We need an open diesel generator set for quarries and sawmills with no dependable grid, in places where no emissions stage applies. It runs under an open roof, in dust and air up to 40 °C, day and night. They need at least 275 kW at 480 V, three-phase, 60 Hz, power factor 0.8, and the frequency may not shift more than 5% between no load and full load. A few sites run on 240 V, and I'd like the same machine to serve them. It must stop itself on low oil pressure, hot coolant, overspeed or loss of control power. Local mechanics have to keep the engine going with hand tools and no laptop. Design the whole set, engine included, because we want to own the spares.

It travels on a short truck and then gets dragged across the yard by a tractor, so keep it within 4.0 m long, 1.4 m wide, 2.1 m high and 4 tonnes dry. Engine and alternator must meet at an SAE 1 housing and an SAE 14 flywheel, so either can be swapped. The site brings 24 V batteries, a fuel tank, load cables with two-hole M10 lugs (30 mm apart) through M63 glands, an M12 earth lug, and a DN 125 exhaust pipe with four M10 bolts on a 190 mm circle. People walk right past it, so guard whatever moves to ISO 13857.

We'll build 80 a year. Works cost should stay under $70,000 so we can sell at about $100,000. We have a machine shop, a welding and sheet-metal bay, a winding room and a paint line. Within reach are foundries of every sort, forges, die casters, plastics and rubber moulders, stampers, electronics assemblers and the usual stockists. Use whatever makes sense.

## Design

**What the engine has to give**

I rate the set at 305 kW, a tenth above the 275 kW asked. At power factor 0.8 that is 381 kVA, or 458 A at 480 V. With about 23 kW lost in the alternator, the shaft must bring some 330 kW.

Four poles give 60 Hz at 1,800 rpm, so the torque is 330,000 / 188.5 = 1,750 N m. Six cylinders of 137 x 165 mm make 14.6 L, which needs 15 bar mean pressure, plus the fan's share: a turbocharged, aftercooled engine. Mean piston speed is 9.9 m/s.

Two alternatives fail on length, even at the bare 275 kW:
- A six-pole set at 1,200 rpm needs 19.8 L at the same pressure, so nine of these cylinders. At 172 mm pitch the set grows to about 4.07 m.
- An engine without a turbocharger, at about 8 bar, needs 25 L and more than ten cylinders.

**Keeping two shafts in line on a dragged base**

A two-bearing alternator with its own coupling depends on the base for alignment. Each rail is a 200 x 190 mm wide-flange beam. If 4 t hangs from the two end pipes and acts at mid-span, a rail sees 16.8 kN m, about 46 MPa, and sags about 2 mm. That is harmless to steel that yields at 235 MPa, but bad for a coupling.

So the alternator has one bearing. Flywheel housing, cast adaptor and alternator barrel are spigoted and bolted into one stiff beam, and three 2 mm spring-steel discs carry the rotor's drive end on the flywheel. The adaptor's windows let cooling air out and also admit the spanner for the disc bolts.

The tractor pulls on a 114.3 x 6 mm pipe. At 4 t and a friction of 0.6 the pull is 23.5 kN. At the middle of an 890 mm span that gives 100 MPa, under half the yield. Jerks and the welds must still be worked out.

**Crank train**

Firing at 130 bar puts 190 kN on a piston. Six M20 bolts round each bore share it, 32 kN each. The 90 mm crankpin carries it on a 50 mm shell, 42 MPa. Pins and 120 mm main journals overlap by 22 mm, which keeps the webs stiff. The wet liners can be replaced singly.

**Fuel and speed without a laptop**

Electronic injection would hold frequency more closely, but it needs diagnosis by computer. I use a six-plunger pump at half crank speed, with a flyweight governor on its rear end. From full to no fuel the governor spring stretches about 11 mm at roughly 1.6 N/mm, and the speed rises an estimated 3 to 4%.

The fuel solenoid is energised to run. Without current its 100 N spring pushes the governor lever to no fuel. One shutdown board drops that current on low oil pressure, hot coolant or overspeed, and loss of the 24 V supply has the same effect.

**458 A to the customer's lugs**

Line and load bars are 30 x 10 mm copper. Across an 11 mm lug hole 190 mm² remains, so the current density is 2.4 A/mm²; a 6 mm bar would run at 4.0. The load bars end in two holes 30 mm apart.

Twelve stator leads come out to bars and studs, so the winding can be reconnected for 240 V. The breaker is a bought 630 A unit.

**Air, heat and fingers**

I estimate 190 kW into the coolant. A belt-driven 940 mm fan pushes air through about 1 m² of radiator core at the end of the set, away from the electrical box.

The fan guard is a cone of ten 6 mm wire rings. At 17.2 mm pitch the slots are 11.2 mm. A guard standing further out would take room from the belts behind it, so the cone sits close to the fan.

The belt guard's mesh stands about 60 mm from the charger's belt. Squares of 11 mm would ask 80 mm, so they are 9 mm, allowed from 25 mm.

**What eighty a year pays for**

- Large housings are cast and machined, with no dies. A die for a timing cover would be spread over only 80 covers a year.
- The crankshaft is cut from heat-treated billet. The connecting rods, 480 a year, earn a forging die.
- The stator core takes some 840 laminations, about 67,000 a year, so they are stamped.
- Boxes, the belt guard and light brackets are laser-cut, and folded where they need it.
- Small water, fuel and valve-gear castings are made in wax, because their passages and bosses would cost more to mill.
- One 40-tooth gear serves in four places.

Turbocharger, starter, charging alternator, oil pump, radiator core, nozzles, bearings, filters, breaker and meters are bought. We would gain nothing by making them at this volume.

**Order of assembly**

The skid is welded first. The block gets camshaft and liners, the pistons with their rods from below, then crankshaft and caps. Sump, flywheel end, gear train, head and accessories follow.

The finished engine goes on the skid. The alternator is offered up to it, and its discs are bolted through the adaptor's windows. Belts, guards, fan and radiator come next, then terminal box, meter box and wiring.

**Against the brief**

- Power, 275 kW: sized for 305 kW; to be tested.
- Frequency within 5%: estimated 3 to 4%, or up to 4.5% with the rack's drag; not shown until the governor's curve is worked out and tested.
- 240 V sites: missed as delivered. The winding reconnects, but 917 A needs a larger breaker, heavier bars (these would run at 4.8 A/mm²) and other current transformers.
- Automatic stops: all provided; to be tested.
- Repair without a laptop: met, since fuel and speed control are mechanical. Hand tools alone: missed for the injection pump, whose six deliveries are evened out on a test bench. We must keep bench-set exchange pumps in stock. The pump's gear is shut in by the cam gear and by the timing cover, which carries the engine's front end, so the pump must come out backward with its gear, as the water pump does, and the swap be tried with hand tools. The regulator and shutdown boards are swapped whole.
- Size, 4.0 x 1.4 x 2.1 m: met, at about 3.55 m long, 1.19 m wide over the air cleaner's latches and 1.86 m high.
- Mass, 4 t: estimated 3.4 t dry; to be weighed.
- SAE 1 and SAE 14 faces, battery, fuel, cable, earth and exhaust connections: met (511.2 and 466.7 mm pilots, M12 studs, lug holes 30 mm apart, four M10 on 190 mm).
- Air at 40 °C: to be tested.
- Dust, day and night: not shown. Filter life, crank fatigue and torsional vibration must be worked out, then an endurance run made.
- ISO 13857: met by the belt guard's mesh, missed at the fan, above its spindle and round the belt guard's edges. The fan guard's slots stop a 12 mm finger but lie only about 30 mm from the blades, where the standard asks 100 mm. The rings need a 13 mm pitch: 7 mm slots may stand 20 mm off. Their places beside the spokes' bends, and the air that they let through, must be worked out. Two corners of the belt guard leave gaps of 30 to 35 mm, some 200 to 250 mm from the charger's pulley. The 13 to 15 mm slot between belt guard and cone lies about 75 mm from the blades, not the 120 mm asked. Above the fan's spindle the screen leaves up to 22 mm, some 80 mm from the pulley. Sheet must close both corners, that hole and the slot beside the cone. The close rings and mesh hold back air, so the 40 °C test must include them.
- Works cost, $70,000: not costed, which must be done before release. Large castings without dies, the billet crank, the shared gear and bought units serve it.

These weak spots stay open:
- The injection lines differ in length, and the pump's cams correct for that only at rated speed; starting and idling must be tried.
- Drag in the fuel rack may take about half a percent of speed before the governor answers.
- Valve guides are cut in the head's iron, so wear there is a head repair; pressed-in guides must replace them.
- The block's dowels, the pump's barrel pins and the water pump's bearings have little or no sure interference; they need tighter fits or retaining compound.
- The largest sheets are deburred by hand.

**Fingers at the fan, hands at 480 V**

One regulator trimmer is reached only with the box open, beside live bars if the set runs. It must move to the meter box, and the regulator be tested on the longer leads.

The model that follows still lacks the fan guard's closer rings, the belt guard's added sheet, the trimmer's new place, the injection pump's new mounting, the pressed-in valve guides, the surer fits and the 240 V parts. All hold up its release, unless you agree that the 240 V parts may follow later.

design.py (build123d, millimetres) builds the pieces and their assembly, and ends with product, the parts list, where each made piece names the folder of its shop programs. Its other words: bodies: what moves as one, the first standing still; joins: how the copies of a body hold; joints: a tree, each at 0 in the pose drawn; stops: copies that meet at the end of a range; loops: pins that close a linkage; couples: gears, screws, belts and cables; followers: pushed along until they touch; springs: their two ends; order: each copy with the way it comes from, and how far; show: about six seconds of the product at work; yearly: how many are made in a year; spec: the ratings, loads, sizes and flows of such a product; drives: what moves each axis; tools: tool points with their payload; harnesses: wires and cables with their ends, holds and runs, cut to length. Part 1 of 18:

FILE: design.py
"""Open diesel generator set, 305 kW, 480 V, 60 Hz: radiator, in-line six, single-bearing alternator and terminal box on a drag skid."""
import math
from collections import Counter

from build123d import *


# Sizes are measured from the point where the crank axis meets the flywheel housing's face:
# y toward the radiator, x toward the exhaust side, z up. Angles about the crank axis run from +x toward +z.
AXIS_HEIGHT = 690
FLOOR = -AXIS_HEIGHT

# ---- Skid
RAIL_W, RAIL_H, RAIL_WEB, RAIL_FLANGE = 200, 190, 6, 10
SKID_HALF = 545
RAIL_X = SKID_HALF - RAIL_W / 2
SKID_TOP = FLOOR + RAIL_H
DRAG_PIPE_D, DRAG_PIPE_WALL, DRAG_PIPE_Y, DRAG_PIPE_Z = 114.3, 6, (-1440, 1985), FLOOR + 125
SKID_MID, SKID_LENGTH = sum(DRAG_PIPE_Y) / 2, DRAG_PIPE_Y[1] - DRAG_PIPE_Y[0]
CROSS_Y = (-1180, -290, 1310, 1790)
LUG_Y = (-390, -215, 760, 935)
ANCHOR_Y = (-1450, -575, 575, 1450)  # from the middle of the rail
BEARER_X, BEARER_W, BEARER_WALL, BEARER_Y, BEARER_TOP = 270, 100, 8, (-1260, -290), -360
FRONT_BEARER_X, FRONT_BEARER_Y, FRONT_BEARER_TOP = 400, (1280, 1900), -310
FRONT_BEAM_Y, FRONT_BEAM_WALL, FRONT_BOLT_X = 1345, 8, 355

# ---- Crank train
BORE, STROKE, ROD_LENGTH, CROWN_HEIGHT = 137, 165, 262, 88
THROW = STROKE / 2
BLOCK_Y, CYLINDER_PITCH = (200, 1290), 172
BLOCK_MID, BLOCK_LENGTH = sum(BLOCK_Y) / 2, BLOCK_Y[1] - BLOCK_Y[0]
CYLINDER_Y = [BLOCK_MID + (2.5 - i) * CYLINDER_PITCH for i in range(6)]
MAIN_Y = [BLOCK_MID + (3 - i) * CYLINDER_PITCH for i in range(7)]
FIRES_AT = (0, 480, 240, 600, 120, 360)  # crank degrees: firing order 1-5-3-6-2-4
MAIN_D, MAIN_SEAT, BULKHEAD, BULKHEAD_WEB, CAP_HALF = 120, 128, 42, 16, 105
THRUST_FACE_D, THRUST_STOCK = 154, 4  # the middle saddle is faced on both sides for the thrust shell
CAP_HEIGHT, CAP_CROWN, CAST_DRAFT, FORGE_DRAFT = 90, 62, 1.5, 7
ROD_HALF, ROD_CAP_HEIGHT, ROD_CAP_CROWN, ROD_CAP_FILLET, SMALL_END_SEAT, SMALL_END_W = 65.5, 38, 42, 3, 55, 44
CRANKPIN_D, BIG_END_SEAT, BIG_END_W, ROD_BOLT_X = 90, 95, 55.6, 55.5
FITTED_D, FITTED_REACH = 12.5, 6  # the rod bolts' ground shanks cross the joint and locate the caps
WRIST_PIN_D, NOSE_D, CRANK_FLANGE_D, CRANK_Y, CRANK_FILLET, ROD_OIL_D = 50, 80, 150, (130, 1410), 3, 5
RING_Z, CLIP_Y = (68, 54, 40), 56.1  # from the middle of the wrist pin
PAN_RAIL, PAN_HALF, CASE_HALF, DECK, LINER_FOOT = -150, 192, 172, 425, 160
LINER_D, LINER_PILOT_D, LINER_FLANGE_D, LINER_SEAL_Z, LINER_LEAD = 152, 155, 166, (225, 240), (2, 8)  # lead-in for the rings: wide, long
BRIDGE_W, BRIDGE_H, SUMP_END = 30, 22, 23  # the bars that close the pan rail at each end; the sump's end walls, from the block's ends
DOWEL_D, DOWEL_LENGTH, DOWEL_X, DOWEL_Z = 10, 20, 140, -55
DOWEL_SEAT, DOWEL_SLOT = DOWEL_D + 0.03, DOWEL_D + 1.2  # what slips over a pair of dowels has a round hole for one, and a slot so long for the other
JET_AIM, JET_SEAT, JET_ARM_Z = (37, 33), 156, 147  # piston cooling jets; the aim is from the cylinder's axis
JACKET_Z, GALLERY, CHEST_FLOOR, HEAD_BOLT_X = (255, 376), (120, 175), 318, 98
BLIND_POST_D, BLIND_POST_REACH, BLIND_POST_DROP = 24, 32, 6  # iron in the water jackets behind tapped holes: across, from the bolt's head, under the block's top deck
PLAY = 0.08  # running clearance, off the shaft
GASKET = 1  # aramid fibre jointing, taken off a machined face
BLOCK_ENDS = (BLOCK_Y[0] + GASKET, BLOCK_Y[1] - GASKET)

# ---- Head and valve gear
HEAD_Z, HEAD_HALF, BASE_TOP, COVER_TOP, COVER_HALF = (434, 600), 155, 705, 782, 150
VALVE_X, VALVE_Y, VALVE_TIP, STEM_D = 27, 30, 678, 9.5
PORT_Y, PORT_Z, PORT_W, PORT_H = 68, 492, 36, 44
CAM_BASE, CAM_NOSE, CAM_LIFT, CAM_HALF_ANGLE, CAM_JOURNAL = 26, 12, 8, 53, 72
VALVE_LASH, RAMP_HEIGHT, RAMP_ANGLE = 0.5, 0.54, 25  # the ramps seat the valves at 0.29 m/s, and cover a lash of up to 0.89
VALVE_PEAK = {1: 470, -1: 250}  # crank degrees after firing: inlet (front pair), exhaust (rear pair)
ROCKER_X, ROCKER_Z, STAND_Y, LIFTER_D = -75, 702, 56, 36
SPRING_LENGTH, FUEL_INLET_Z, DOWEL_DEPTH = 60, 640, 20

# ---- Timing gears
MODULE, GEAR_TEETH, GEAR_W, BACKLASH = 4, 40, 30, 0.05  # backlash in modules
GEAR_BORE, GEAR_SEAT, IDLER_BORE, KEYWAY_DEPTH = 30, 30.04, 44, 3.3
STUB_D, STUB_DEPTH, STUB_BOSS_D, STUB_FEED = 28, 10, 64, (6, 4)  # the idler stub's seat in the block, and the groove that brings its oil: wide, deep
RECESS_DEPTH, PUMP_SPIGOT_D = 4, 110  # a recess in the timing plate centres the injection pump
GEAR_HATCH_D, HATCH_FLANGE_D, HATCH_CIRCLE, HATCH_ANGLES = 170, 182, 200, (0, 30)  # water and oil pump are bolted on from outside, and come out with their gears
GEAR_KEY, CRANK_KEY = (8, 25, 11), (12, 28, NOSE_D / 2 - 5)  # DIN 6885: width, length, floor of the seat
GEAR_PITCH_D = MODULE * GEAR_TEETH
PLATE_Y = (BLOCK_Y[1], BLOCK_Y[1] + 10)
INNER_GEAR_Y, OUTER_GEAR_Y, TIMING_FRONT = 1300.3, 1333, 1390
CAM_ANGLE, PUMP_ANGLE, IDLER_ANGLE, WATER_ANGLE, OIL_ANGLE = 120, 160, 20, 40, -30
TIMING_CASE = [(-190, -150, 25), (405, -150, 70), (405, 275, 90), (210, 275, 20), (100, 450, 50), (-430, 450, 70), (-430, 125, 50), (-370, 70, 50), (-190, 20, 10)]

# ---- Flywheel end: SAE 1 housing, SAE 14 flywheel
SAE_PILOT, SAE_CIRCLE, DISC_RECESS, DISC_CIRCLE, DISC_FLOOR = 511.2, 530.2, 466.7, 438.15, 25.4
DISC_T, DISCS = 2, 3
HUB_FACE = DISC_FLOOR - DISCS * DISC_T
RING_TEETH, PINION_TEETH, PINION_SHIFT, RING_GEAR_Y, RING_SEAT = 124, 13, 0.3, (85, 110), 456
STARTER_ANGLE, PINION_THROW = 203, 24
HOUSING_HALF, HOUSING_TOP = 310, 360

# ---- Fuel system
PUMP_Y, PUMP_TOP, PLUNGER_D, PUMP_SHAFT_D = (860, 1140), 435, 14, 42
PUMP_CAM_BASE, PUMP_CAM_NOSE, PUMP_CAM_W, PLUNGER_LIFT = 22, 10, 18, 10
TAPPET_D, TAPPET_Z, ROLLER_R, TAPPET_PIN_D = 30, (-9, 21), 11, 12  # heights from the roller's axis
RACK_MODULE, RACK_D, RACK_TRAVEL, PLUNGER_TEETH, PLUNGER_FOOT, PLUNGER_LENGTH = 1, 10, 12, 24, 20, 90
PLUNGER_PITCH = 13 * math.pi * RACK_MODULE
PLUNGER_Y = [1100 - i * PLUNGER_PITCH for i in range(6)]
GOVERNOR_Y, GOVERNOR_Z = (458, PUMP_Y[0]), (150, 380)
NOZZLE_UNION, UNION_Z, LINE_Z, LINE_D = -46, 480, (578, 578, 566, 554, 542, 530), 6
CONE_D, CONE_DEPTH, COLLAR_PITCH, COLLAR_THREAD = 7, 2, 0.75, 12
CONE_LENGTH = (LINE_D - CONE_D) / 2 + CONE_DEPTH
LINE_CLAMP_Y, LINE_CLAMP_W, LINE_CLAMP_T, LINE_CLAMP_Z = (700, 525), 20, 10, (521, 563)
FINE_FILTER, SEPARATOR, TRANSFER_PUMP = (-365, 775, 722), (-370, 905, -96), (1010, 235)
CENTRIFUGE = (-450, 88, 368)

# ---- Air and exhaust
COOLER_X, COOLER_Y, COOLER_Z, COOLER_LID_TOP, COOLER_WATER_Z = (-290, -175), (245, 1285), (612, 785), 836, 700
COOLER_MID = sum(COOLER_X) / 2
CROSSOVER_Y, CROSSOVER_Z, CROSSOVER_D, CROSSOVER_KNEE, CROSSOVER_DROP = 600, 910, 90, 150, 160
TURBO, TURBINE_Y, TURBINE_FOOT, TURBINE_OUTLET = (455, 690), 790, (310, 615), 880
MANIFOLD_X, EXHAUST_D, EXHAUST_WALL, EXHAUST_BEND, EXHAUST_FLANGE = 240, 141.3, 6.55, 127, 12  # ASME B16.9 short-radius elbow, DN 125
SLIP_D, SLIP_Y, SLIP_GAP = 84, (655, 695), 6  # the joint between the manifold's halves closes by 3 mm at full load
STACK_Y, STACK_TOP = [start + EXHAUST_FLANGE + EXHAUST_BEND for start in (TURBINE_OUTLET, TURBO[1])]
CLEANER_X, CLEANER_Y, CLEANER_Z, LID_Y = (108, 575), (-45, 110), (370, 820), (-25, -112, -185)
LATCH_Z, LATCH_Y = (455, 592, 729), 15

# ---- Cooling
RADIATOR_HALF, RADIATOR_Y, CORE_Z, TANK_HALF, TANK_TOP, COLUMN_Z = 580, (1660, 1900), (-130, 945), 530, 1142, (-170, 1125)
RADIATOR_MID = sum(RADIATOR_Y) / 2
TANK_INLET, TANK_OUTLET, COOLANT_D = (-290, 1025), (455, -225), 60
THERMOSTAT = (110, 1340, 745)
OIL_COOLER_Z, OIL_COOLER_Y, BUNDLE_D, BUNDLE_Y = 335, (480, 1275), 110, (630, 1170)
SUCTION_D, SUCTION_BEND, DELIVERY_D, OIL_PIPE_WALL, SUCTION_X = 45, 70, 28, 2, 450  # the pump draws at 2 m/s
FILTER_FEED_D, FILTER_FEED_Y, GALLERY_FEED_D = 24, 35, 22  # the drillings from cooler to filter, beside the filter's stud, and on to the block
FAN_Z, FAN_D, FAN_Y, SHROUD_D = 385, 940, 1675, 976
FAN_TAKE_UP, CHARGER_SWING = 10, 5  # the belts are tightened by sliding the fan's spindle (mm) and swinging the charger (degrees), each both ways
GUARD_INNER, GUARD_OUTER, GUARD_RINGS, GUARD_SPOKES, GUARD_WIRE, SPOKE_D = (355, 1556), (500, 1618), 10, 16, 6, 8
GUARD_PITCH, SHROUD_COLLAR = 17.2, 30  # no slot passes a 12 mm finger, and the shroud's ring stands out past the blades' tips
SET_DOWN = 0.09  # crossed wires sink into each other as they are welded
BELT_GUARD_Y, HOOD_REACH = (1400, 1548), 1645
GUARD_GAP, HOOD_LAND, MESH_DIAGONAL = 10, 8, 12.7  # the belt guard ends so far behind the spokes' centres, and level beside its bends; its mesh of 9 mm squares may stand 25 mm from a belt
BELT_GUARD = [(-545, -270), (-545, 155), (-365, 245), (-365, 600), (-240, 735), (240, 735), (365, 600), (365, -270)]
CRANK_PULLEY_D, FAN_PULLEY_D, CHARGER_PULLEY_D = 190, 240, 86
CHARGER_BELT_Y, FAN_BELT_Y = 1468, (1495, 1517)
CHARGER = (-450, -65)
STAY_FOOT, STAY_HEAD = (305, 715), (470, 985)
GAUGE_Y, GAUGE_Z = (1095, 1245, 1325), 953

# ---- Alternator
BARREL_R, BARREL_WALL, BARREL_Y, VENT_R, VENT_Y = 325, 8, (-1025, -195), 350, (-180, -60)
FOOT_Y, FOOT_X, FOOT_T = (-800, -360), (205, 335), 20
STACK_SPAN, STATOR_R, STATOR_BORE_R, AIR_GAP = (-800, -380), 295, 200, 2.5
SLOTS, SLOT_W, SLOT_R, POLE_W, POLE_R = 48, 13, (203, 239), 120, (95, 152)
BEARING_Y, EXCITER_Y, EXCITER_R, EXCITER_POLES, EXCITER_SLOTS = (-1065, -1030), (-1190, -1130), 110, 8, 24
EXCITER_D, EXCITER_PLAY, EXCITER_LIP = 346, 0.06, 8  # lips on the end bracket's posts centre the exciter's field
STATOR_HEAD, ARMATURE_HEAD, FIELD_BUILD, EXCITER_BUILD, EXCITER_COIL_R = 100, 30, 32, 14, (118, 138)  # how far the windings stand out
RECTIFIER_R, RECTIFIER_T, DIODE_PLATE_T, DIODE_R = (45, 85), 12, 12, 65
LEAD_R, LEAD_D, LEAD_SPACING, CLEAT_T = 228, 20, 7, 12  # stator leads; their spacing in degrees

# ---- Terminal box and meter box
BOX_HALF, BOX_Y, BOX_Z, BOX_SEAM, BOX_CREASE, BOX_LEAN = 380, (-1500, -1045), (BEARER_TOP, 790), 215, 247, 9
PANEL_T, CARCASS_T, CARCASS_LIP = 2, 2, 30
CARCASS_HALF = BOX_HALF - PANEL_T
SLATS, SLAT_PITCH, SLAT_TOP, SLAT_HALF = 10, 50.5, 205, 335
BREAKER_Y, BREAKER_Z, BREAKER_BACK, POLE_PITCH, PAD_REACH, PAD_HEIGHT = -1295, 615, -265, 45, 113.5, 40
BAR_W, BAR_T, BAR_SPREAD = 30, 10, 75
STUD_PITCH, STUD_Z, LAMINATE_T, POST_HEIGHT = 50, 470, 12, 40
LUG_T = 1  # the palm of a cable lug
TIE_ROD_D, TIE_BAR_LENGTH, TIE_BAR_HEIGHT, TIE_BAR_FOOT, TIE_BAR_FLAT = 6, 380, 18, 30, 18
REGULATOR_SIZE, SHUTDOWN_SIZE, CARD_T, CARD_MARGIN, STANDOFF_D, STANDOFF_LENGTH = (190, 130), (200, 110), 1.6, 6, 7.1, 14  # circuit boards
METER_HALF, METER_Y, METER_Z = 210, (-1380, -1088), (815, 1050)
METER_X, METER_HEIGHT, KNOB_X, KNOB_Z, HOUR_METER_X = (-135, 0, 135), 990, (105, 150), 870, -140

X, Y, Z = Vector(1, 0, 0), Vector(0, 1, 0), Vector(0, 0, 1)
ADD, CUT, KEEP = Mode.ADD, Mode.SUBTRACT, Mode.INTERSECT
SIDES = (-1, 1)
AXIS = Pos(0, 0, AXIS_HEIGHT)
AT = {}  # the places of pieces that are built about an origin of their own
FOLDS = {}  # bent sheet: the axis of its bends, the line of its section, thickness, inside radius
TUBES = {}  # bent tubes: corners, diameter, bend radius, wall


# ======================================================================== Sketches and features


def polar(r, angle, centre=(0, 0)):
    return (centre[0] + r * math.cos(math.radians(angle)), centre[1] + r * math.sin(math.radians(angle)))


def on(centre, y):
    """The point at y on the lengthwise axis through centre (x, z)."""
    return Vector(centre[0], y, centre[1])


def ring_of(count, d, y, start=0, centre=(0, 0)):
    return [on(polar(d / 2, start + 360 * k / count, centre), y) for k in range(count)]


def about(middle, size):
    return (middle - size / 2, middle + size / 2)


def grown(span, by):
    return (span[0] - by, span[1] + by)


def spin(angle):
    return Rot(0, -angle, 0)


def facing(point, way):
    """A place whose z points along way."""
    return Location(Plane(origin=point, z_dir=way))


def route(points, radii, closed=False):
    """Straight lines through the points, each corner rounded to its radius."""
    points, corners = [Vector(p) for p in points], []
    for k, (p, r) in enumerate(zip(points, radii)):
        if not r or not closed and k in (0, len(points) - 1):
            corners.append((p, None, p))
            continue
        a, b = (points[k - 1] - p).normalized(), (points[(k + 1) % len(points)] - p).normalized()
        half = math.acos(a.dot(b)) / 2
        corners.append((p + a * (r / math.tan(half)), p + (a + b).normalized() * (r / math.sin(half) - r), p + b * (r / math.tan(half))))
    edges = []
    for k, (start, middle, end) in enumerate(corners):
        following = corners[(k + 1) % len(corners)][0]
        if middle is not None:
            edges.append(Edge.make_three_point_arc(start, middle, end))
        if (closed or k < len(corners) - 1) and (following - end).length > 1e-6:
            edges.append(Edge.make_line(end, following))
    return Wire(edges)


def outline(corners):
    """A sketch from corners (u, v) or (u, v, radius)."""
    if sum(a[0] * b[1] - b[0] * a[1] for a, b in zip(corners, [*corners[1:], corners[0]])) < 0:
        corners = corners[::-1]
    return Sketch([Face(route([c[:2] for c in corners], [c[2] if len(c) > 2 else 0 for c in corners], True))])


def mirrored(half):
    """The corners of an outline that is symmetric about u = 0."""
    return [*half, *[(-c[0], *c[1:]) for c in half[::-1]]]


def oblong(us, vs, r=0):
    return outline([(us[0], vs[0], r), (us[1], vs[0], r), (us[1], vs[1], r), (us[0], vs[1], r)])


def disc(d, centre=(0, 0)):
    return Sketch([Pos(*centre) * Face(Wire.make_circle(d / 2))])


def sector(radii, angles):
    """The part of a ring between two angles."""
    inner, outer = [[polar(r, a) for a in (angles[0], sum(angles) / 2, angles[1])] for r in radii]
    return Sketch([Face(Wire([Edge.make_three_point_arc(*outer), Edge.make_line(outer[2], inner[2]), Edge.make_three_point_arc(*inner[::-1]), Edge.make_line(inner[0], outer[0])]))])


def box_section(us, vs, wall):
    return oblong(us, vs, 1.5 * wall) - oblong(grown(us, -wall), grown(vs, -wall), wall / 2)


def folded(line, t, r=None):
    """The section of bent sheet: one face follows the line, the metal lies to its left, r is the inside radius."""
    r, points = r or t, [Vector(p) for p in line]
    ways = [(b - a).normalized() for a, b in zip(points, points[1:])]
    near, far = [], []
    for p, a, b in zip(points, [ways[0], *ways], [*ways, ways[-1]]):
        left, q = a.cross(b).Z, p + Z.cross(a + b) * (t / (1 + a.dot(b)))
        radii = (0, 0) if abs(left) < 1e-9 else (r + t, r) if left > 0 else (r, r + t)
        near.append((p.X, p.Y, radii[0]))
        far.append((q.X, q.Y, radii[1]))
    return outline(near + far[::-1])


def prism(axis, sketches, span, mode=ADD):
    """Extrudes sketches over a span of "x" (drawn in y, z), "y" (drawn in x, z) or "z" (drawn in x, y); or over each of several spans."""
    plane, way = {"x": (Plane.YZ, X), "y": (Plane.XZ, Y), "z": (Plane.XY, Z)}[axis]
    spans = span if isinstance(span, list) else [span]
    faces = [f for s in (sketches if isinstance(sketches, list) else [sketches]) for f in s.faces()]
    extrude([Pos(way * min(s)) * (plane * f) for s in spans for f in faces], max(spans[0]) - min(spans[0]), dir=way, mode=mode)


def fold(piece, span):
    axis, *section = FOLDS[piece]
    prism(axis, folded(*section), span)


def drafted(sketch, width, draft):
    """A forged or sand-cast shape, drawn in x, z, that narrows both ways from its parting at y = 0."""
    for side in SIDES:
        extrude(Plane.XZ * sketch.face(), width / 2, dir=Y * side, taper=draft)


def pad(xs, ys, zs, r=0, mode=ADD):
    """A block with all its edges rounded to r."""
    low = Vector(min(xs), min(ys), min(zs))
    block = Solid.make_box(*(Vector(max(xs), max(ys), max(zs)) - low), Plane(low))
    add(block.fillet(r, block.edges()) if r else block, mode=mode)


def tub(xs, ys, zs, r, flat, mode=ADD):
    """A block rounded to r but for the face that looks along flat."""
    low = Vector(min(xs), min(ys), min(zs))
    block = Solid.make_box(*(Vector(max(xs), max(ys), max(zs)) - low), Plane(low))
    add(block.fillet(r, block.edges() - block.edges().group_by(Axis((0, 0, 0), flat))[-1]), mode=mode)


def boss(places, way, d, length, mode=ADD):
    extrude([facing(p, way) * Face(Wire.make_circle(d / 2)) for p in (places if isinstance(places, list) else [places])], length, dir=way, mode=mode)


def bore(places, way, d, depth):
    boss(places, way, d, depth, CUT)


class Holes:
    """Like holes, sunk from the places along way: drilled, bored to a fit or a flat floor, or tapped with a pitch; lead is a chamfer at the mouth, at taper degrees to the axis."""

    def __init__(self, places, way, d, depth, bored=False, pitch=0, lead=0, taper=45):
        self.places = [Vector(p) for p in (places if isinstance(places, list) else [places])]
        self.way, self.d, self.depth, self.bored, self.pitch, self.lead = way.normalized(), d, depth, bored, pitch, lead
        self.slope = round(math.tan(math.radians(taper)), 6)


def sink(holes):
    add([Solid.make_cylinder(h.d / 2, h.depth, Plane(p, z_dir=h.way)) for h in holes for p in h.places], mode=CUT)
    if leads := [Solid.make_cone(h.d / 2 + h.lead, h.d / 2 - 1, (h.lead + 1) / h.slope, Plane(p, z_dir=h.way)) for h in holes if h.lead for p in h.places]:
        add(leads, mode=CUT)


def eased(dowels, play):
    """The holes in a piece that slips over the dowels."""
    return Holes(dowels.places, dowels.way, dowels.d + play, dowels.depth, bored=True)


def dowel_slot(dowels):
    """For the first of two dowels along y. It points at the second, and takes up the scatter of their distance."""
    first, second = dowels.places
    return Pos(first.X, first.Z) * Rot(0, 0, math.degrees(math.atan2(second.Z - first.Z, second.X - first.X))) * oblong(about(0, DOWEL_SLOT), about(0, DOWEL_SEAT), DOWEL_SEAT / 2)


def machined(blank, holes, rebates=(), pockets=()):
    with BuildPart() as piece:
        add(blank)
        for sketch, span in pockets:
            prism("y", sketch, span, CUT)
        for (inner, outer), span in rebates:
            sleeve(2 * outer, 2 * inner, span, way=Y, mode=CUT)
        sink(holes)
    return piece.part


def gasket(axis, shape, start, holes):
    with BuildPart() as sheet:
        prism(axis, shape, (start, start + GASKET))
        sink(holes)
    return sheet.part


def circles(builder, d):
    return builder.edges().filter_by(GeomType.CIRCLE).filter_by(lambda edge: abs(2 * edge.radius - d) < 0.001)


def hexagon(place, way, flats, length):
    extrude(facing(place, way) * outline([polar(flats / math.sqrt(3), 60 * k) for k in range(6)]).face(), length, dir=way)


def turned(profile, at=(0, 0, 0), way=Z, mode=ADD):
    """Revolves corners (radius, height) or (radius, height, corner radius) about the axis through at."""
    revolve(facing(at, way) * (Plane.XZ * outline(profile).face()), Axis(at, way), mode=mode)


def sleeve(outer, inner, span, at=(0, 0, 0), way=Z, mode=ADD):
    turned([(inner / 2, span[0]), (outer / 2, span[0]), (outer / 2, span[1]), (inner / 2, span[1])], at, way, mode)


def stepped(start, steps, at=(0, 0, 0), way=Y, mode=ADD):
    """A shaft or bore from start, in steps of (diameter, end)."""
    profile, h = [(0, start)], start
    for d, end in steps:
        profile += [(d / 2, h), (d / 2, end)]
        h = end
    turned([*profile, (0, h)], at, way, mode)


def duct(points, d, bend, wall=0, mode=ADD):
    """A rod or tube along the points, with bends of one radius."""
    section = Face(Wire.make_circle(d / 2), [Wire.make_circle(d / 2 - wall)] if wall else [])
    sweep(facing(points[0], Vector(points[1]) - Vector(points[0])) * section, route(points, [bend] * len(points)), mode=mode)


def gear_outline(teeth, shift=0, module=MODULE):
    """Involute teeth of 20 degrees, one of them on +u."""
    pitch, pressure = module * teeth / 2, math.radians(20)
    base, root, tip = pitch * math.cos(pressure), pitch + (shift - 1.25) * module, pitch + (shift + 1) * module
    thick = module * (math.pi / 2 + 2 * shift * math.tan(pressure) - BACKLASH)

    def flank(r, middle, side):
        roll = math.acos(min(base / r, 1))
        return polar(r, middle + side * math.degrees(thick / 2 / pitch + math.tan(pressure) - pressure - math.tan(roll) + roll))

    foot, step, edges = base if base > root + 0.5 else root, 360 / teeth, []
    for a in [k * step for k in range(teeth)]:
        for side in SIDES:
            edges.append(Edge.make_three_point_arc(*[flank(r, a, side) for r in (foot, (foot + tip) / 2, tip)]))
            if foot > root:
                edges.append(Edge.make_line(flank(root, a, side), flank(foot, a, side)))
        edges.append(Edge.make_three_point_arc(flank(tip, a, -1), polar(tip, a), flank(tip, a, 1)))
        edges.append(Edge.make_three_point_arc(flank(root, a, 1), polar(root, a + step / 2), flank(root, a + step, -1)))
    return Face(Wire(edges))


def meshed(driver_turn, driver_teeth, toward, teeth):
    """How far a gear stands turned to mesh with a driver that sees it in the direction toward."""
    return (toward + 180 + 180 / teeth + (toward - driver_turn) * driver_teeth / teeth) % (360 / teeth)


def plain_ring(outer, inner, span, way=Z):
    with BuildPart() as ring:
        sleeve(outer, inner, span, way=way)
    return ring.part


def bent_tube(points, d, bend, wall=0, head=None):
    """head: both ends are beaded to (diameter, length, chamfer)."""
    with BuildPart() as tube:
        duct(points, d, bend, wall)
        for end, inward in ((points[0], points[1]), (points[-1], points[-2])) if head else ():
            r, length, bevel = head[0] / 2, *head[1:]
            turned([(d / 2 - wall / 2, 0), (r - bevel, 0), (r, bevel), (r, length), (d / 2 - wall / 2, length)], end, Vector(inward) - Vector(end))
            turned([(r - bevel, 0), (r, 0), (r, bevel)], end, Vector(inward) - Vector(end), CUT)
    return tube.part


# ======================================================================== Fasteners

HEX = {5: (8, 3.5), 6: (10, 4), 8: (13, 5.3), 10: (16, 6.4), 12: (18, 7.5), 16: (24, 10), 20: (30, 12.5)}  # across flats, head height
NUT_HEIGHT = {6: 5.2, 8: 6.8, 10: 8.4, 12: 10.8, 16: 14.8, 20: 18}
CLEARANCE = {4: 4.3, 5: 5.5, 6: 6.6, 6.3: 7, 8: 9, 10: 11, 12: 13.5, 16: 17.5, 20: 22}
PITCH = {4: 0.7, 5: 0.8, 6: 1, 8: 1.25, 10: 1.5, 12: 1.75, 16: 2, 20: 2.5}
STANDARD = {"Bolt": "ISO4017 M", "Cap screw": "ISO4762 M", "Panel screw": "TAPPING "}


class Bolts:
    """One bolted joint: heads bear at the places, shanks point along way and pass through grip before their thread."""
    joints, count = [], Counter()

    def __init__(self, d, length, places, way, grip, kind="Bolt"):
        self.d, self.length, self.places, self.grip, self.kind = d, length, [Vector(p) for p in places], grip, kind
        self.ways = way if isinstance(way, list) else [way] * len(places)
        self.piece = f"{kind} {'' if kind == 'Panel screw' else 'M'}{d}x{length}"
        self.names = [f"{self.piece}-{Bolts.count[self.piece] + k + 1}" for k in range(len(places))]
        Bolts.count[self.piece] += len(places)
        Bolts.joints.append(self)

    def cut(self, d, start, end, frame=Location()):
        add([frame.inverse() * Solid.make_cylinder(d / 2, end - start, Plane(p + w * start, z_dir=w)) for p, w in zip(self.places, self.ways)], mode=CUT)

    def clear(self, frame=Location()):
        self.cut(CLEARANCE[self.d], -1, self.grip + 1, frame)

    def tap(self, frame=Location()):
        if self.kind == "Panel screw":
            self.cut(round(0.79 * self.d, 1), self.grip - 1, self.length + 1, frame)
        else:
            self.cut(self.d, self.grip - 1, self.length + 2 * PITCH[self.d], frame)

    def holes(self, d, start, end, frame, pitch=0):
        rows, turn = {}, Location((0, 0, 0), frame.orientation).inverse()
        for p, w in zip(self.places, self.ways):
            rows.setdefault(tuple(w), []).append((frame.inverse() * Pos(p + w * start)).position)
        return [Holes(places, (turn * Pos(w)).position, d, end - start, pitch=pitch) for w, places in rows.items()]

    def cleared(self, frame=Location()):
        return self.holes(CLEARANCE[self.d], -1, self.grip + 1, frame)

    def tapped(self, frame=Location()):
        return self.holes(self.d, self.grip - 1, self.length + 2 * PITCH[self.d], frame, PITCH[self.d])

    def spot(self, height, frame=Location()):
        """Spot faces that take a socket."""
        self.cut(round(1.5 * HEX[self.d][0]), -height, 0, frame)

    def threads(self, frame=Location()):
        """The tapped holes that a bought unit has for this joint."""
        inside = lambda p: list((frame.inverse() * Pos(p)).position)
        return [{"male": False, "d": self.d, "pitch": PITCH[self.d], "from": inside(p + w * self.grip), "to": inside(p + w * (self.length + 2 * PITCH[self.d]))} for p, w in zip(self.places, self.ways)]

    def nut_places(self, beyond=0):
        return [facing(p + w * (self.grip + beyond), w) for p, w in zip(self.places, self.ways)]


def make_screw(kind, d, length):
    with BuildPart() as screw:
        if kind == "Bolt":
            flats, high = HEX[d]
            hexagon((0, 0, 0), Z, flats, high)
        elif kind == "Washer bolt":
            boss((0, 0, 0), Z, 2.5 * d, d / 4)
            hexagon((0, 0, d / 4), Z, *HEX[d])
        elif kind == "Rod bolt":
            hexagon((0, 0, 0), Z, *HEX[d])
            boss((0, 0, 0), -Z, FITTED_D - 0.01, ROD_CAP_HEIGHT + FITTED_REACH)
        elif kind == "Cap screw":
            boss((0, 0, 0), Z, {4: 7, 5: 8.5, 6: 10, 8: 13, 10: 16}.get(d, 1.5 * d), d)
            prism("z", outline([polar(0.46 * d, 60 * k) for k in range(6)]), (d / 2, d), CUT)
        else:
            turned([(0, 0), (0.95 * d, 0), (0.95 * d, 0.75 * d, 0.45 * d), (0, 0.75 * d)])
        boss((0, 0, 0), -Z, d, length)
    return screw.part


def make_nut(d):
    with BuildPart() as nut:
        hexagon((0, 0, 0), Z, HEX[d][0], NUT_HEIGHT[d])
        bore((0, 0, 0), Z, d, NUT_HEIGHT[d])
    return nut.part


def make_key(width, height, length):
    """A parallel key along y, its underside on z = 0."""
    with BuildPart() as key:
        prism("z", oblong(about(0, width), about(0, length), width / 2), (0, height))
    return key.part


def keyseat(key, y):
    width, length, floor = key
    prism("z", oblong(about(0, width), about(y, length), width / 2), (floor, floor + width), CUT)


class Port:
    """A tapped port with a nipple or union in it; out is the way the line leaves."""
    SIZES = {"Hose nipple": (14, 1.5, 19, 30), "Tube nipple": (10, 1, 13, 18), "Stud union": (14, 1.5, 19, 22), "Drain nipple": (22, 1.5, 27, 36),  # thread, pitch, across flats, height
             "Overflow valve": (14, 1.5, 19, 48), "Oil pressure switch": (10, 1, 22, 42), "Breather": (22, 1.5, 27, 70), "Coolant switch": (14, 1.5, 19, 26),
             "Suction union": (56, 1.5, 65, 24), "Delivery union": (36, 1.5, 41, 24)}
    DEPTH, every = 10, []

    def __init__(self, piece, at, out):
        self.at, self.out, (self.d, self.pitch, _, high) = Vector(at), out, Port.SIZES[piece]
        AT.setdefault(piece, []).append(facing(at, out))
        self.name, self.mouth = f"{piece}-{len(AT[piece])}", self.at + out * high
        Port.every.append(self)

    def tap(self, passage=0, frame=Location()):
        for d, depth in ((self.d, Port.DEPTH + 3), (self.d - 6, passage)):
            if depth:
                add(frame.inverse() * Solid.make_cylinder(d / 2, depth, Plane(self.at, z_dir=-self.out)), mode=CUT)

    def holes(self, passage):
        return [Holes(self.at, -self.out, self.d, Port.DEPTH + 3, pitch=self.pitch), Holes(self.at, -self.out, self.d - 6, passage)]

    def through(self, wall):
        return Holes(self.at, -self.out, self.d, wall + 1, pitch=self.pitch)

    def threads(self, frame=Location()):
        return [thread(self.d, self.pitch, *[(frame.inverse() * Pos(self.at - self.out * depth)).position for depth in (0, Port.DEPTH + 3)])]


def make_nipple(piece, tail, passage):
    d, _, flats, high = Port.SIZES[piece]
    with BuildPart() as nipple:
        stepped(-Port.DEPTH, [(d, 0), (tail, high)], way=Z)
        hexagon((0, 0, 0), Z, flats, 8)
        bore((0, 0, high), -Z, passage, high + Port.DEPTH)
    return nipple.part


def union_body(piece, at, out):
    """The hexagon and the nut of a cutting-ring union."""
    d, _, flats, high = Port.SIZES[piece]
    boss(at, out, d, high)
    hexagon(at, out, flats, 7)
    hexagon(Vector(at) + out * 10, out, flats, high - 10)


def make_pipe_union(piece, tube):  # as tightened, in one with its ring and nut
    d, _, _, high = Port.SIZES[piece]
    with BuildPart() as union:
        boss((0, 0, 0), -Z, d, Port.DEPTH)
        union_body(piece, (0, 0, 0), Z)
        stepped(-Port.DEPTH, [(tube - 2 * OIL_PIPE_WALL, 0), (tube, high)], way=Z, mode=CUT)
    return union.part


def thread(d, pitch, start, end, male=False):
    return {"male": male, "d": d, "pitch": pitch, "from": list(start), "to": list(end)}


# ======================================================================== Engine: shafts and bolted joints

CAM = polar(1.5 * GEAR_PITCH_D, CAM_ANGLE)
PUMP = polar(GEAR_PITCH_D, PUMP_ANGLE, CAM)
PUMP_DRAIN = (PUMP[0] + 36, PUMP[1] - 20)  # sets the oil level in the injection pump
IDLER = polar(GEAR_PITCH_D, IDLER_ANGLE)
WATER_PUMP = polar(GEAR_PITCH_D, WATER_ANGLE, IDLER)
OIL_PUMP = polar(GEAR_PITCH_D, OIL_ANGLE, IDLER)
STARTER = polar(MODULE * ((RING_TEETH + PINION_TEETH) / 2 + PINION_SHIFT), STARTER_ANGLE)
CAM_TURN = meshed(0, GEAR_TEETH, CAM_ANGLE, 2 * GEAR_TEETH)
PUMP_TURN = meshed(CAM_TURN, GEAR_TEETH, PUMP_ANGLE, GEAR_TEETH)
IDLER_TURN = meshed(0, GEAR_TEETH, IDLER_ANGLE, GEAR_TEETH)
CAM_AT = Pos(on(CAM, 0)) * spin(CAM_TURN)
PUMP_AT = Pos(on(PUMP, 0)) * spin(PUMP_TURN)
WATER_AT = Pos(on(WATER_PUMP, 0)) * spin(meshed(IDLER_TURN, GEAR_TEETH, WATER_ANGLE, GEAR_TEETH))
OIL_AT = Pos(on(OIL_PUMP, 0)) * spin(meshed(IDLER_TURN, GEAR_TEETH, OIL_ANGLE, GEAR_TEETH))
VALVE_ROWS = [(y + side * VALVE_Y, fires + VALVE_PEAK[side]) for y, fires in zip(CYLINDER_Y, FIRES_AT) for side in (1, -1)]
WATER_HOLES, WATER_HOLE_D = [(s * 38, y) for y in MAIN_Y[1:] for s in SIDES], 11
COVER_Y = [BLOCK_MID + side * BLOCK_LENGTH / 4 for side in SIDES]
JACKET_PORT_Z, JACKET_INLET_Y = OIL_COOLER_Z, MAIN_Y[4]
JACKET_OUTLET_Y, JACKET_OUTLET_D = MAIN_Y[5] - 10, 26  # between the last tappet chest and the fifth cylinder's rocker feed, 6 mm clear of each
DRAIN_PORT, FILLER_PORT = (CYLINDER_Y[5] - 30, 30), (CYLINDER_Y[1], 50)
FILLER_D, BOND_GAP = 35, 0.15  # the filler and the centrifuge's drain are set in their bores with retaining compound
LEFT_PADS, RIGHT_PADS = -CASE_HALF - 8, CASE_HALF + 6
ROCKER_FEEDS = [(CAM[0], y - 74) for y in CYLINDER_Y]  # oil rises here from the cam bushes

SUMP_BOLT_PITCH = 103
PUMP_FLOOR, PUMP_STAY_Y, PUMP_STAY_T, PUMP_STAY_Z = PUMP[1] - 76, (PUMP_Y[0] - 80, PUMP_Y[0]), 8, 128  # the bracket under the injection pump's rear end
TIMING_SWING = 2  # slots in flange and stay let the pump turn so far each way on its spigot: 4 crank degrees
# dowels hold the flywheel housing, the timing plate and the timing cover true to the crank
BLOCK_DOWELS = [Holes([(s * DOWEL_X, y - way.Y * 10, DOWEL_Z) for s in SIDES], way, DOWEL_D, DOWEL_LENGTH, bored=True) for y, way in zip(BLOCK_Y, (Y, -Y))]
COVER_DOWELS = Holes([(-420, PLATE_Y[0], 220), (395, PLATE_Y[0], -5)], Y, DOWEL_D, DOWEL_LENGTH, bored=True)
AT["Dowel"] = [facing(p, h.way) for h in (*BLOCK_DOWELS, COVER_DOWELS) for p in h.places]
MAIN_BOLTS = Bolts(20, 130, [(s * 84, y, -CAP_HEIGHT) for y in MAIN_Y for s in SIDES], Z, CAP_HEIGHT)
HEAD_BOLTS = Bolts(20, 210, [(s * x, y, HEAD_Z[1]) for x, ys in ((60, MAIN_Y), (HEAD_BOLT_X, CYLINDER_Y)) for y in ys for s in SIDES], -Z, HEAD_Z[1] - DECK)
SUMP_BOLTS = Bolts(8, 25, [(s * (PAN_HALF - 11), BLOCK_MID + k * SUMP_BOLT_PITCH, PAN_RAIL - 12) for k in range(-5, 6) for s in SIDES], Z, 12)
SUMP_END_BOLTS = Bolts(8, 25, [(s * 60, y, PAN_RAIL - 12) for y in grown(BLOCK_ENDS, -11) for s in SIDES], Z, 12)
BRIDGE_BOLTS = [Bolts(8, 40, [(0, y - way.Y * grip, PAN_RAIL + 10)], way, grip + GASKET) for y, way, grip in zip(BLOCK_Y, (Y, -Y), (18, 20))]
HOUSING_BOLTS = Bolts(16, 40, [(s * x, BLOCK_Y[0] - 18, z) for x, z in ((140, -110), (140, 0), (110, 110), (45, 215)) for s in SIDES], Y, 18)
FLYWHEEL_BOLTS = Bolts(16, 60, ring_of(8, 110, CRANK_Y[0] - 30), Y, 30)
PLATE_BOLTS = Bolts(10, 25, [(x, PLATE_Y[1], z) for x, z in ((-135, -90), (135, -90), (-125, 60), (60, 200), (-105, 385), (60, 385))], -Y, 10)
TIMING_BOLTS = Bolts(8, 20, [(x, PLATE_Y[1] + 10, z) for x, z in ((-180, -90), (-180, -10), (-290, 58), (-420, 170), (-420, 270), (-420, 370), (-330, 440), (-210, 440), (-90, 440), (146, 358), (270, 265), (395, 160), (395, 50), (395, -60), (300, -140), (200, -140))], -Y, 10)
PULLEY_BOLTS = Bolts(12, 80, ring_of(6, 54, CRANK_Y[1] + 56), -Y, 56)
IDLER_BOLT = Bolts(16, 110, [on(IDLER, OUTER_GEAR_Y + GEAR_W + 5)], -Y, OUTER_GEAR_Y + GEAR_W + 5 - BLOCK_ENDS[1] + STUB_DEPTH)
STAND_BOLTS = Bolts(10, 140, [(ROCKER_X, y + s * STAND_Y, ROCKER_Z + 20) for y in CYLINDER_Y for s in (1, -1)], -Z, ROCKER_Z + 20 - HEAD_Z[1])
NOZZLE_BOLTS = Bolts(8, 40, [(30, y, HEAD_Z[1] + 22) for y in CYLINDER_Y], -Z, 22)
COVER_BOLTS = Bolts(8, 130, [(s * (COVER_HALF - 10), y + dy, BASE_TOP + 10) for y in COVER_Y for dy in (-245, -85, 85, 245) for s in SIDES], -Z, BASE_TOP + 10 - HEAD_Z[1])
INLET_BOLTS = Bolts(8, 25, [(-HEAD_HALF - 12, y + PORT_Y + s * 33, PORT_Z) for y in CYLINDER_Y for s in SIDES], X, 12, "Cap screw")
MANIFOLD_BOLTS = Bolts(10, 30, [(HEAD_HALF + 12, y - PORT_Y, PORT_Z + s * 46) for y in CYLINDER_Y for s in SIDES], -X, 12, "Washer bolt")
THERMOSTAT_BOLTS = Bolts(10, 30, [(THERMOSTAT[0] + dx, BLOCK_Y[1] + 14, z) for dx, z in ((-66, 575), (-66, 500), (25, 500))], -Y, 14)
THERMOSTAT_LONG_BOLT = Bolts(10, 80, [(THERMOSTAT[0] + 33, BLOCK_Y[1] + 66, 584)], -Y, 66)
OIL_COOLER_BOLTS = Bolts(12, 30, [(CASE_HALF + 21, y + s * half, z) for y, half, z in ((JACKET_INLET_Y, 56, DECK - 13), (JACKET_INLET_Y, 56, JACKET_PORT_Z - 85), (BLOCK_MID, 52, GALLERY[1] - 25)) for s in SIDES], -X, 15)
OVAL_PITCH = 78  # of the bolts in the oval flanges of elbows, riser and stop solenoid
RISER_BOLTS = Bolts(8, 25, [(-CASE_HALF - 9, JACKET_OUTLET_Y, JACKET_PORT_Z + s * OVAL_PITCH / 2) for s in SIDES], X, 9)
PUMP_STAY_BOLTS = [Bolts(10, 25, [(LEFT_PADS - PUMP_STAY_T, y, PUMP_STAY_Z + 20) for y in (PUMP_STAY_Y[0] + 14, PUMP_STAY_Y[0] + 42)], X, PUMP_STAY_T),
                   Bolts(10, 25, [(PUMP[0] + s * 22, PUMP_Y[0] - PUMP_STAY_T, PUMP_STAY_Z + 32) for s in SIDES], Y, PUMP_STAY_T)]
SEPARATOR_BOLTS = Bolts(10, 25, [(-CASE_HALF - 20, MAIN_Y[2], SEPARATOR[2] + z) for z in (-8, 72)], X, 12)
STARTER_BOLTS = Bolts(12, 30, [on(polar(62, a, STARTER), BLOCK_Y[0] + 14) for a in (90, 190, 280)], -Y, 14)
CENTRIFUGE_PLATE_BOLTS = Bolts(12, 30, [(-HOUSING_HALF - 12, y, z) for y in (60, 140) for z in (125, 185)], X, 12)
SHELF_BOLTS = Bolts(10, 25, [(x, y, CLEANER_Z[0]) for x in (-20, 70) for y in (25, 75)], -Z, CLEANER_Z[0] - HOUSING_TOP)
ADAPTOR_BOLTS = Bolts(10, 40, ring_of(12, SAE_CIRCLE, -16, 15), Y, 16)
DISC_BOLTS = Bolts(12, 30, ring_of(8, DISC_CIRCLE, HUB_FACE, 22.5), Y, DISCS * DISC_T)
PUMP_BOLTS = Bolts(10, 25, ring_of(4, 150, PLATE_Y[0] - 15, 45, PUMP), Y, 15)
WATER_PUMP_BOLTS, OIL_PUMP_BOLTS = [Bolts(10, 25, ring_of(3, HATCH_CIRCLE, PLATE_Y[0] - 15, a, p), Y, 15) for p, a in zip((WATER_PUMP, OIL_PUMP), HATCH_ANGLES)]
CHARGER_EARS = ((108, 75), (125, -30))  # radius and angle of the pivot and of the tapped ear
CHARGER_PIVOT = Bolts(10, 30, [on(polar(*CHARGER_EARS[0], CHARGER), PLATE_Y[0] - 20)], Y, 20)
CHARGER_LOCK = Bolts(10, 30, [on(polar(*CHARGER_EARS[1], CHARGER), PLATE_Y[1])], -Y, 10, "Washer bolt")
JUNCTION_BOLTS = Bolts(6, 12, [(x, PLATE_Y[0] - 4, 530) for x in (-405, -335)], Y, 4)
SPINDLE_BOLTS = Bolts(10, 30, ring_of(4, 92, TIMING_FRONT + 14, 45, (0, FAN_Z)), -Y, 14, "Washer bolt")
BELT_GUARD_BOLTS = Bolts(8, 16, [(x, BELT_GUARD_Y[0], z) for x, z in ((-330, 400), (-330, 130), (330, 60), (190, -100))], -Y, 2)
OIL_GAUGE_PORT, HEAT_GAUGE_PORT = Port("Tube nipple", (-CASE_HALF - 8, MAIN_Y[1], 100), -X), Port("Tube nipple", (-15, BLOCK_Y[0], 570), -Y)
OIL_SWITCH_PORT = Port("Oil pressure switch", (LEFT_PADS, MAIN_Y[3], 100), -X)
PUMP_OIL_PORTS = [Port("Tube nipple", (LEFT_PADS, MAIN_Y[2], 100), -X), Port("Tube nipple", (PUMP[0], MAIN_Y[2], PUMP_FLOOR), -Z)]
BREATHER_PORT = Port("Breather", (RIGHT_PADS, CYLINDER_Y[5], 70), X)
TURBO_BEARING, TURBO_BEARING_R = on(TURBO, 700), 45
TURBO_DRAIN_PORTS = [Port("Drain nipple", TURBO_BEARING - Z * TURBO_BEARING_R, -Z), Port("Drain nipple", (RIGHT_PADS, CYLINDER_Y[4], 70), X)]
# clips for the loom and the centrifuge's hose: on the flywheel housing, behind the block, on its side, behind the head, on the alternator
CLIP_D, CLIP_REACH = 16, 20
AT["Cable clip"] = [Location(Plane(p, x_dir=x, z_dir=z)) for p, x, z in (((HOUSING_HALF, 60, 190), -Z, X), ((0, BLOCK_ENDS[0], 415), -Z, -Y), ((-CASE_HALF - 8, BLOCK_MID, 0), Z, -X), ((0, BLOCK_Y[0], 448), Z, -Y),
                                                                         (on(polar(CLIP_REACH, 120, polar(BARREL_R, 30)), -560), on(polar(1, -60), 0), on(polar(1, 30), 0)))]
CLIP_BOLTS = Bolts(6, 12, [(at * Pos(CLIP_REACH, 0, 2)).position for at in AT["Cable clip"]], [-Plane(at).z_dir for at in AT["Cable clip"]], 2)
TRUNNION_BOLTS = Bolts(16, 40, [(s * 110, FRONT_BEAM_Y, PAN_RAIL - FRONT_BEAM_WALL) for s in SIDES], Z, FRONT_BEAM_WALL)


# ======================================================================== Engine: block and crank train


TANG_Y, TANG_W, TANG_OUT, TANG_H = 12, 6.1, 3, 7.1


def tang_notches(seat, half, places=(0,), corner=1.5):
    """Notches for the tangs of the upper (1) or lower (-1) bearing shells."""
    for y in places:
        prism("z", oblong((half * (seat / 2 - 4), half * (seat / 2 + TANG_OUT)), about(y + TANG_Y, TANG_W), corner), (0, half * TANG_H), CUT)


def oil_cooler_pads():
    """Round the water inlet and round the oil inlet."""
    return [oblong(about(JACKET_INLET_Y, 140), (JACKET_PORT_Z - 102, DECK - 1), 12), oblong(about(BLOCK_MID, 134), about(GALLERY[1] - 5, 76), 16)]


def block_section():
    return outline([(-PAN_HALF, PAN_RAIL), (PAN_HALF, PAN_RAIL), (PAN_HALF, -132), (CASE_HALF, -128, 8), (CASE_HALF, 110, 60), (142, 195, 30), (102, 235, 20), (102, 385, 10), (HEAD_HALF, 409, 5),
                    (HEAD_HALF, DECK), (-HEAD_HALF, DECK), (-HEAD_HALF, 400), (-148, 390, 10), (-148, 275, 20), (-CASE_HALF, 240, 30), (-CASE_HALF, -128, 8), (-PAN_HALF, -132)])


def stub_boss():
    return disc(STUB_BOSS_D, IDLER) & oblong((0, RIGHT_PADS - 2), (0, DECK))

def block_casting():
    with BuildPart() as block:
        prism("y", block_section(), BLOCK_ENDS)
        ribs = outline(mirrored([(-LEFT_PADS, -132), (-LEFT_PADS, 215, 40), (HEAD_HALF, 330, 40), (HEAD_HALF, 416)])) & oblong((-200, RIGHT_PADS), (-200, 500))
        prism("y", ribs, [about(y, 22) for y in MAIN_Y])
        boss([(HEAD_BOLT_X, y, 345) for y in CYLINDER_Y], Z, 40, 60)
        prism("y", stub_boss(), (BLOCK_ENDS[1] - 44, BLOCK_ENDS[1]))
        # pads for the pump stay, oil cooler, water riser, breather and pipes
        prism("x", [oblong(PUMP_STAY_Y, (PUMP_STAY_Z, PUMP_STAY_Z + 42), 6), disc(54, DRAIN_PORT), disc(60, FILLER_PORT)], (LEFT_PADS, -160))
        prism("x", oblong(about(JACKET_OUTLET_Y, 64), about(JACKET_PORT_Z, 112), 28), (-CASE_HALF, -140))
        prism("x", oil_cooler_pads() + [disc(44, (port.at.Y, port.at.Z)) for port in (TURBO_DRAIN_PORTS[1], BREATHER_PORT)], (95, RIGHT_PADS))
        # crankcase bays, tappet chests and the water jacket round the wet liners
        bay = outline([(10 - CASE_HALF, PAN_RAIL), (CASE_HALF - 10, PAN_RAIL), (CASE_HALF - 10, 110, 40), (146, 152, 10), (100, 156, 10), (94, 210, 10), (-88, 210), (-88, 246, 10), (-152, 246, 10), (10 - CASE_HALF, 232, 10)])
        saddle = oblong(about(0, 2 * CAP_HALF + 24), (PAN_RAIL, 56), 4) + disc(MAIN_SEAT + 36) + disc(CAM_JOURNAL + 30, CAM)
        prism("y", bay + disc(CAM_JOURNAL + 9, CAM), [about(y, CYLINDER_PITCH - BULKHEAD) for y in CYLINDER_Y], CUT)
        prism("y", bay - saddle, [about(y, CYLINDER_PITCH - BULKHEAD_WEB) for y in CYLINDER_Y], CUT)
        prism("y", disc(THRUST_FACE_D - 4), about(BLOCK_MID, BULKHEAD + 2 * THRUST_STOCK))
        bore([(0, y, PAN_RAIL) for y in CYLINDER_Y], Z, BORE + 3, LINER_FOOT - PAN_RAIL)  # the saddles clear the boring bar and the pistons
        prism("x", [Pos(y, 0) * outline(mirrored([(56, CHEST_FLOOR, 8), (56, 352, 8), (65, 366, 8), (65, DECK)])) for y in CYLINDER_Y], (-139, -100), CUT)
        boss([(-HEAD_BOLT_X, y, DECK) for y in CYLINDER_Y], -Z, 36, DECK - CHEST_FLOOR)  # posts that carry the head bolts through the tappet chests
        prism("z", oblong((-91, 93), grown(BLOCK_Y, -12), 30), JACKET_Z, CUT)
        boss([(p.X, p.Y, JACKET_Z[1]) for p in HEAD_BOLTS.places if abs(p.X) < HEAD_BOLT_X], -Z, BLIND_POST_D, BLIND_POST_DROP)  # they keep the head bolts' holes dry
        prism("x", oblong(about(JACKET_INLET_Y, 108), (JACKET_PORT_Z - 70, JACKET_PORT_Z + 29), 12), (80, RIGHT_PADS - 14), CUT)
        prism("x", oblong(about(JACKET_INLET_Y, 104), (JACKET_PORT_Z, DECK - 22), 12), (88, RIGHT_PADS - 30), CUT)
        prism("x", oblong(about(MAIN_Y[5], 38), grown(JACKET_Z, -12), 10), (-109, -88), CUT)
        bore((-CASE_HALF, JACKET_OUTLET_Y, JACKET_PORT_Z), X, JACKET_OUTLET_D - 6, 70)
    return block.part


def block_holes():
    back, length = BLOCK_ENDS[0], BLOCK_ENDS[1] - BLOCK_ENDS[0]
    drillings = [(on(end, 0).normalized() * (MAIN_D / 2), on(end, 0) - X * aside) for end, aside in ((GALLERY, 6), (CAM, 0))]
    return [
        Holes((0, back, 0), Y, MAIN_SEAT, length, bored=True),
        Holes((0, back, 0), Y, CRANK_FLANGE_D + 8, 7, bored=True),
        Holes(on(CAM, back), Y, CAM_JOURNAL + 6, length, bored=True),
        Holes([(0, y, DECK) for y in CYLINDER_Y], -Z, LINER_PILOT_D, DECK - JACKET_Z[1] + 1, bored=True),  # the liner's seals pass here untouched
        Holes([(0, y, JACKET_Z[0]) for y in CYLINDER_Y], -Z, LINER_D, JACKET_Z[0] - LINER_FOOT + 1, bored=True, lead=1.4),
        Holes(on(IDLER, BLOCK_ENDS[1]), -Y, STUB_D, STUB_DEPTH, bored=True), *BLOCK_DOWELS,
        Holes([(CAM[0], y, DECK) for y, _ in VALVE_ROWS], -Z, LIFTER_D, DECK - CAM[1], bored=True),
        Holes([(CAM[0] - 8, y, CHEST_FLOOR + 2) for y in CYLINDER_Y], -Z, 14, 80),  # drains of the tappet chests
        # water: in from the oil cooler, up to the head, out to the aftercooler
        Holes((RIGHT_PADS, JACKET_INLET_Y, JACKET_PORT_Z), -X, 50, 100, bored=True),
        Holes([(x, y, DECK) for x, y in WATER_HOLES], -Z, WATER_HOLE_D, 60),
        Holes((-CASE_HALF, JACKET_OUTLET_Y, JACKET_PORT_Z), X, JACKET_OUTLET_D, 100, bored=True),
        # oil: in from the filter, along the gallery, down to the mains, up to the cam bushes and on to the rockers
        Holes((RIGHT_PADS, BLOCK_MID, GALLERY[1]), -X, GALLERY_FEED_D, RIGHT_PADS - GALLERY[0], bored=True),
        Holes(on(GALLERY, back), Y, 20, length),
        *[Holes([start + Y * y for y in MAIN_Y], end - start, 8, (end - start).length) for start, end in drillings],
        Holes([(x, y, DECK) for x, y in ROCKER_FEEDS], -Z, 6, DECK - CAM[1] - 30),
        Holes([at.position - Z * 3 for at in AT["Cooling jet"]], Z, 20, 3, bored=True), Holes([at.position for at in AT["Cooling jet"]], Z, 10, 13, pitch=1),
        Holes((LEFT_PADS, *DRAIN_PORT), X, DRAIN_HOLE + BOND_GAP, 22, bored=True),
        Holes((LEFT_PADS, *FILLER_PORT), X, FILLER_D + BOND_GAP, 22, bored=True),
        *[h for port in (OIL_GAUGE_PORT, OIL_SWITCH_PORT, PUMP_OIL_PORTS[0]) for h in port.holes(122)],
        TURBO_DRAIN_PORTS[1].through(16), BREATHER_PORT.through(16),
        *[h for joint in (MAIN_BOLTS, HEAD_BOLTS, SUMP_BOLTS, HOUSING_BOLTS, PLATE_BOLTS, IDLER_BOLT, OIL_COOLER_BOLTS, RISER_BOLTS, PUMP_STAY_BOLTS[0], SEPARATOR_BOLTS, CLIP_BOLTS) for h in joint.tapped()],
    ]


def stub_feed():
    """The groove in the block's front face from the oil gallery to the idler's stub."""
    run = Vector(IDLER) - Vector(GALLERY)
    return Pos(*GALLERY) * Rot(0, 0, math.degrees(math.atan2(run.Y, run.X))) * oblong((0, run.length), about(0, STUB_FEED[0]))


THRUST_CUTS = [about(BLOCK_MID + s * (BULKHEAD / 2 + THRUST_STOCK), 2 * THRUST_STOCK) for s in SIDES]


def make_block():
    casting = block_casting()
    with BuildPart() as block:
        add(casting)
        prism("y", oblong(about(0, 2 * CAP_HALF), (PAN_RAIL, 0)), BLOCK_Y, CUT)  # register of the main caps
        prism("y", oblong(about(0, THRUST_FACE_D), (PAN_RAIL, THRUST_FACE_D / 2), THRUST_FACE_D / 2), THRUST_CUTS, CUT)
        tang_notches(MAIN_SEAT, 1, MAIN_Y, 0)
        prism("y", stub_feed(), (BLOCK_ENDS[1] - STUB_FEED[1], BLOCK_ENDS[1]), CUT)
        sink(block_holes())
    return block.part


def make_front_gasket():  # it also shuts the oil gallery
    shape = block_section() + stub_boss() - oblong(about(0, 2 * CAP_HALF), (PAN_RAIL + BRIDGE_H, 0), 4) - disc(MAIN_SEAT) - disc(CAM_JOURNAL + 6, CAM) - disc(STUB_D + 4, IDLER)
    return gasket("y", shape, BLOCK_ENDS[1], [*PLATE_BOLTS.cleared(), *BRIDGE_BOLTS[1].cleared(), eased(BLOCK_DOWELS[1], 0.5)])
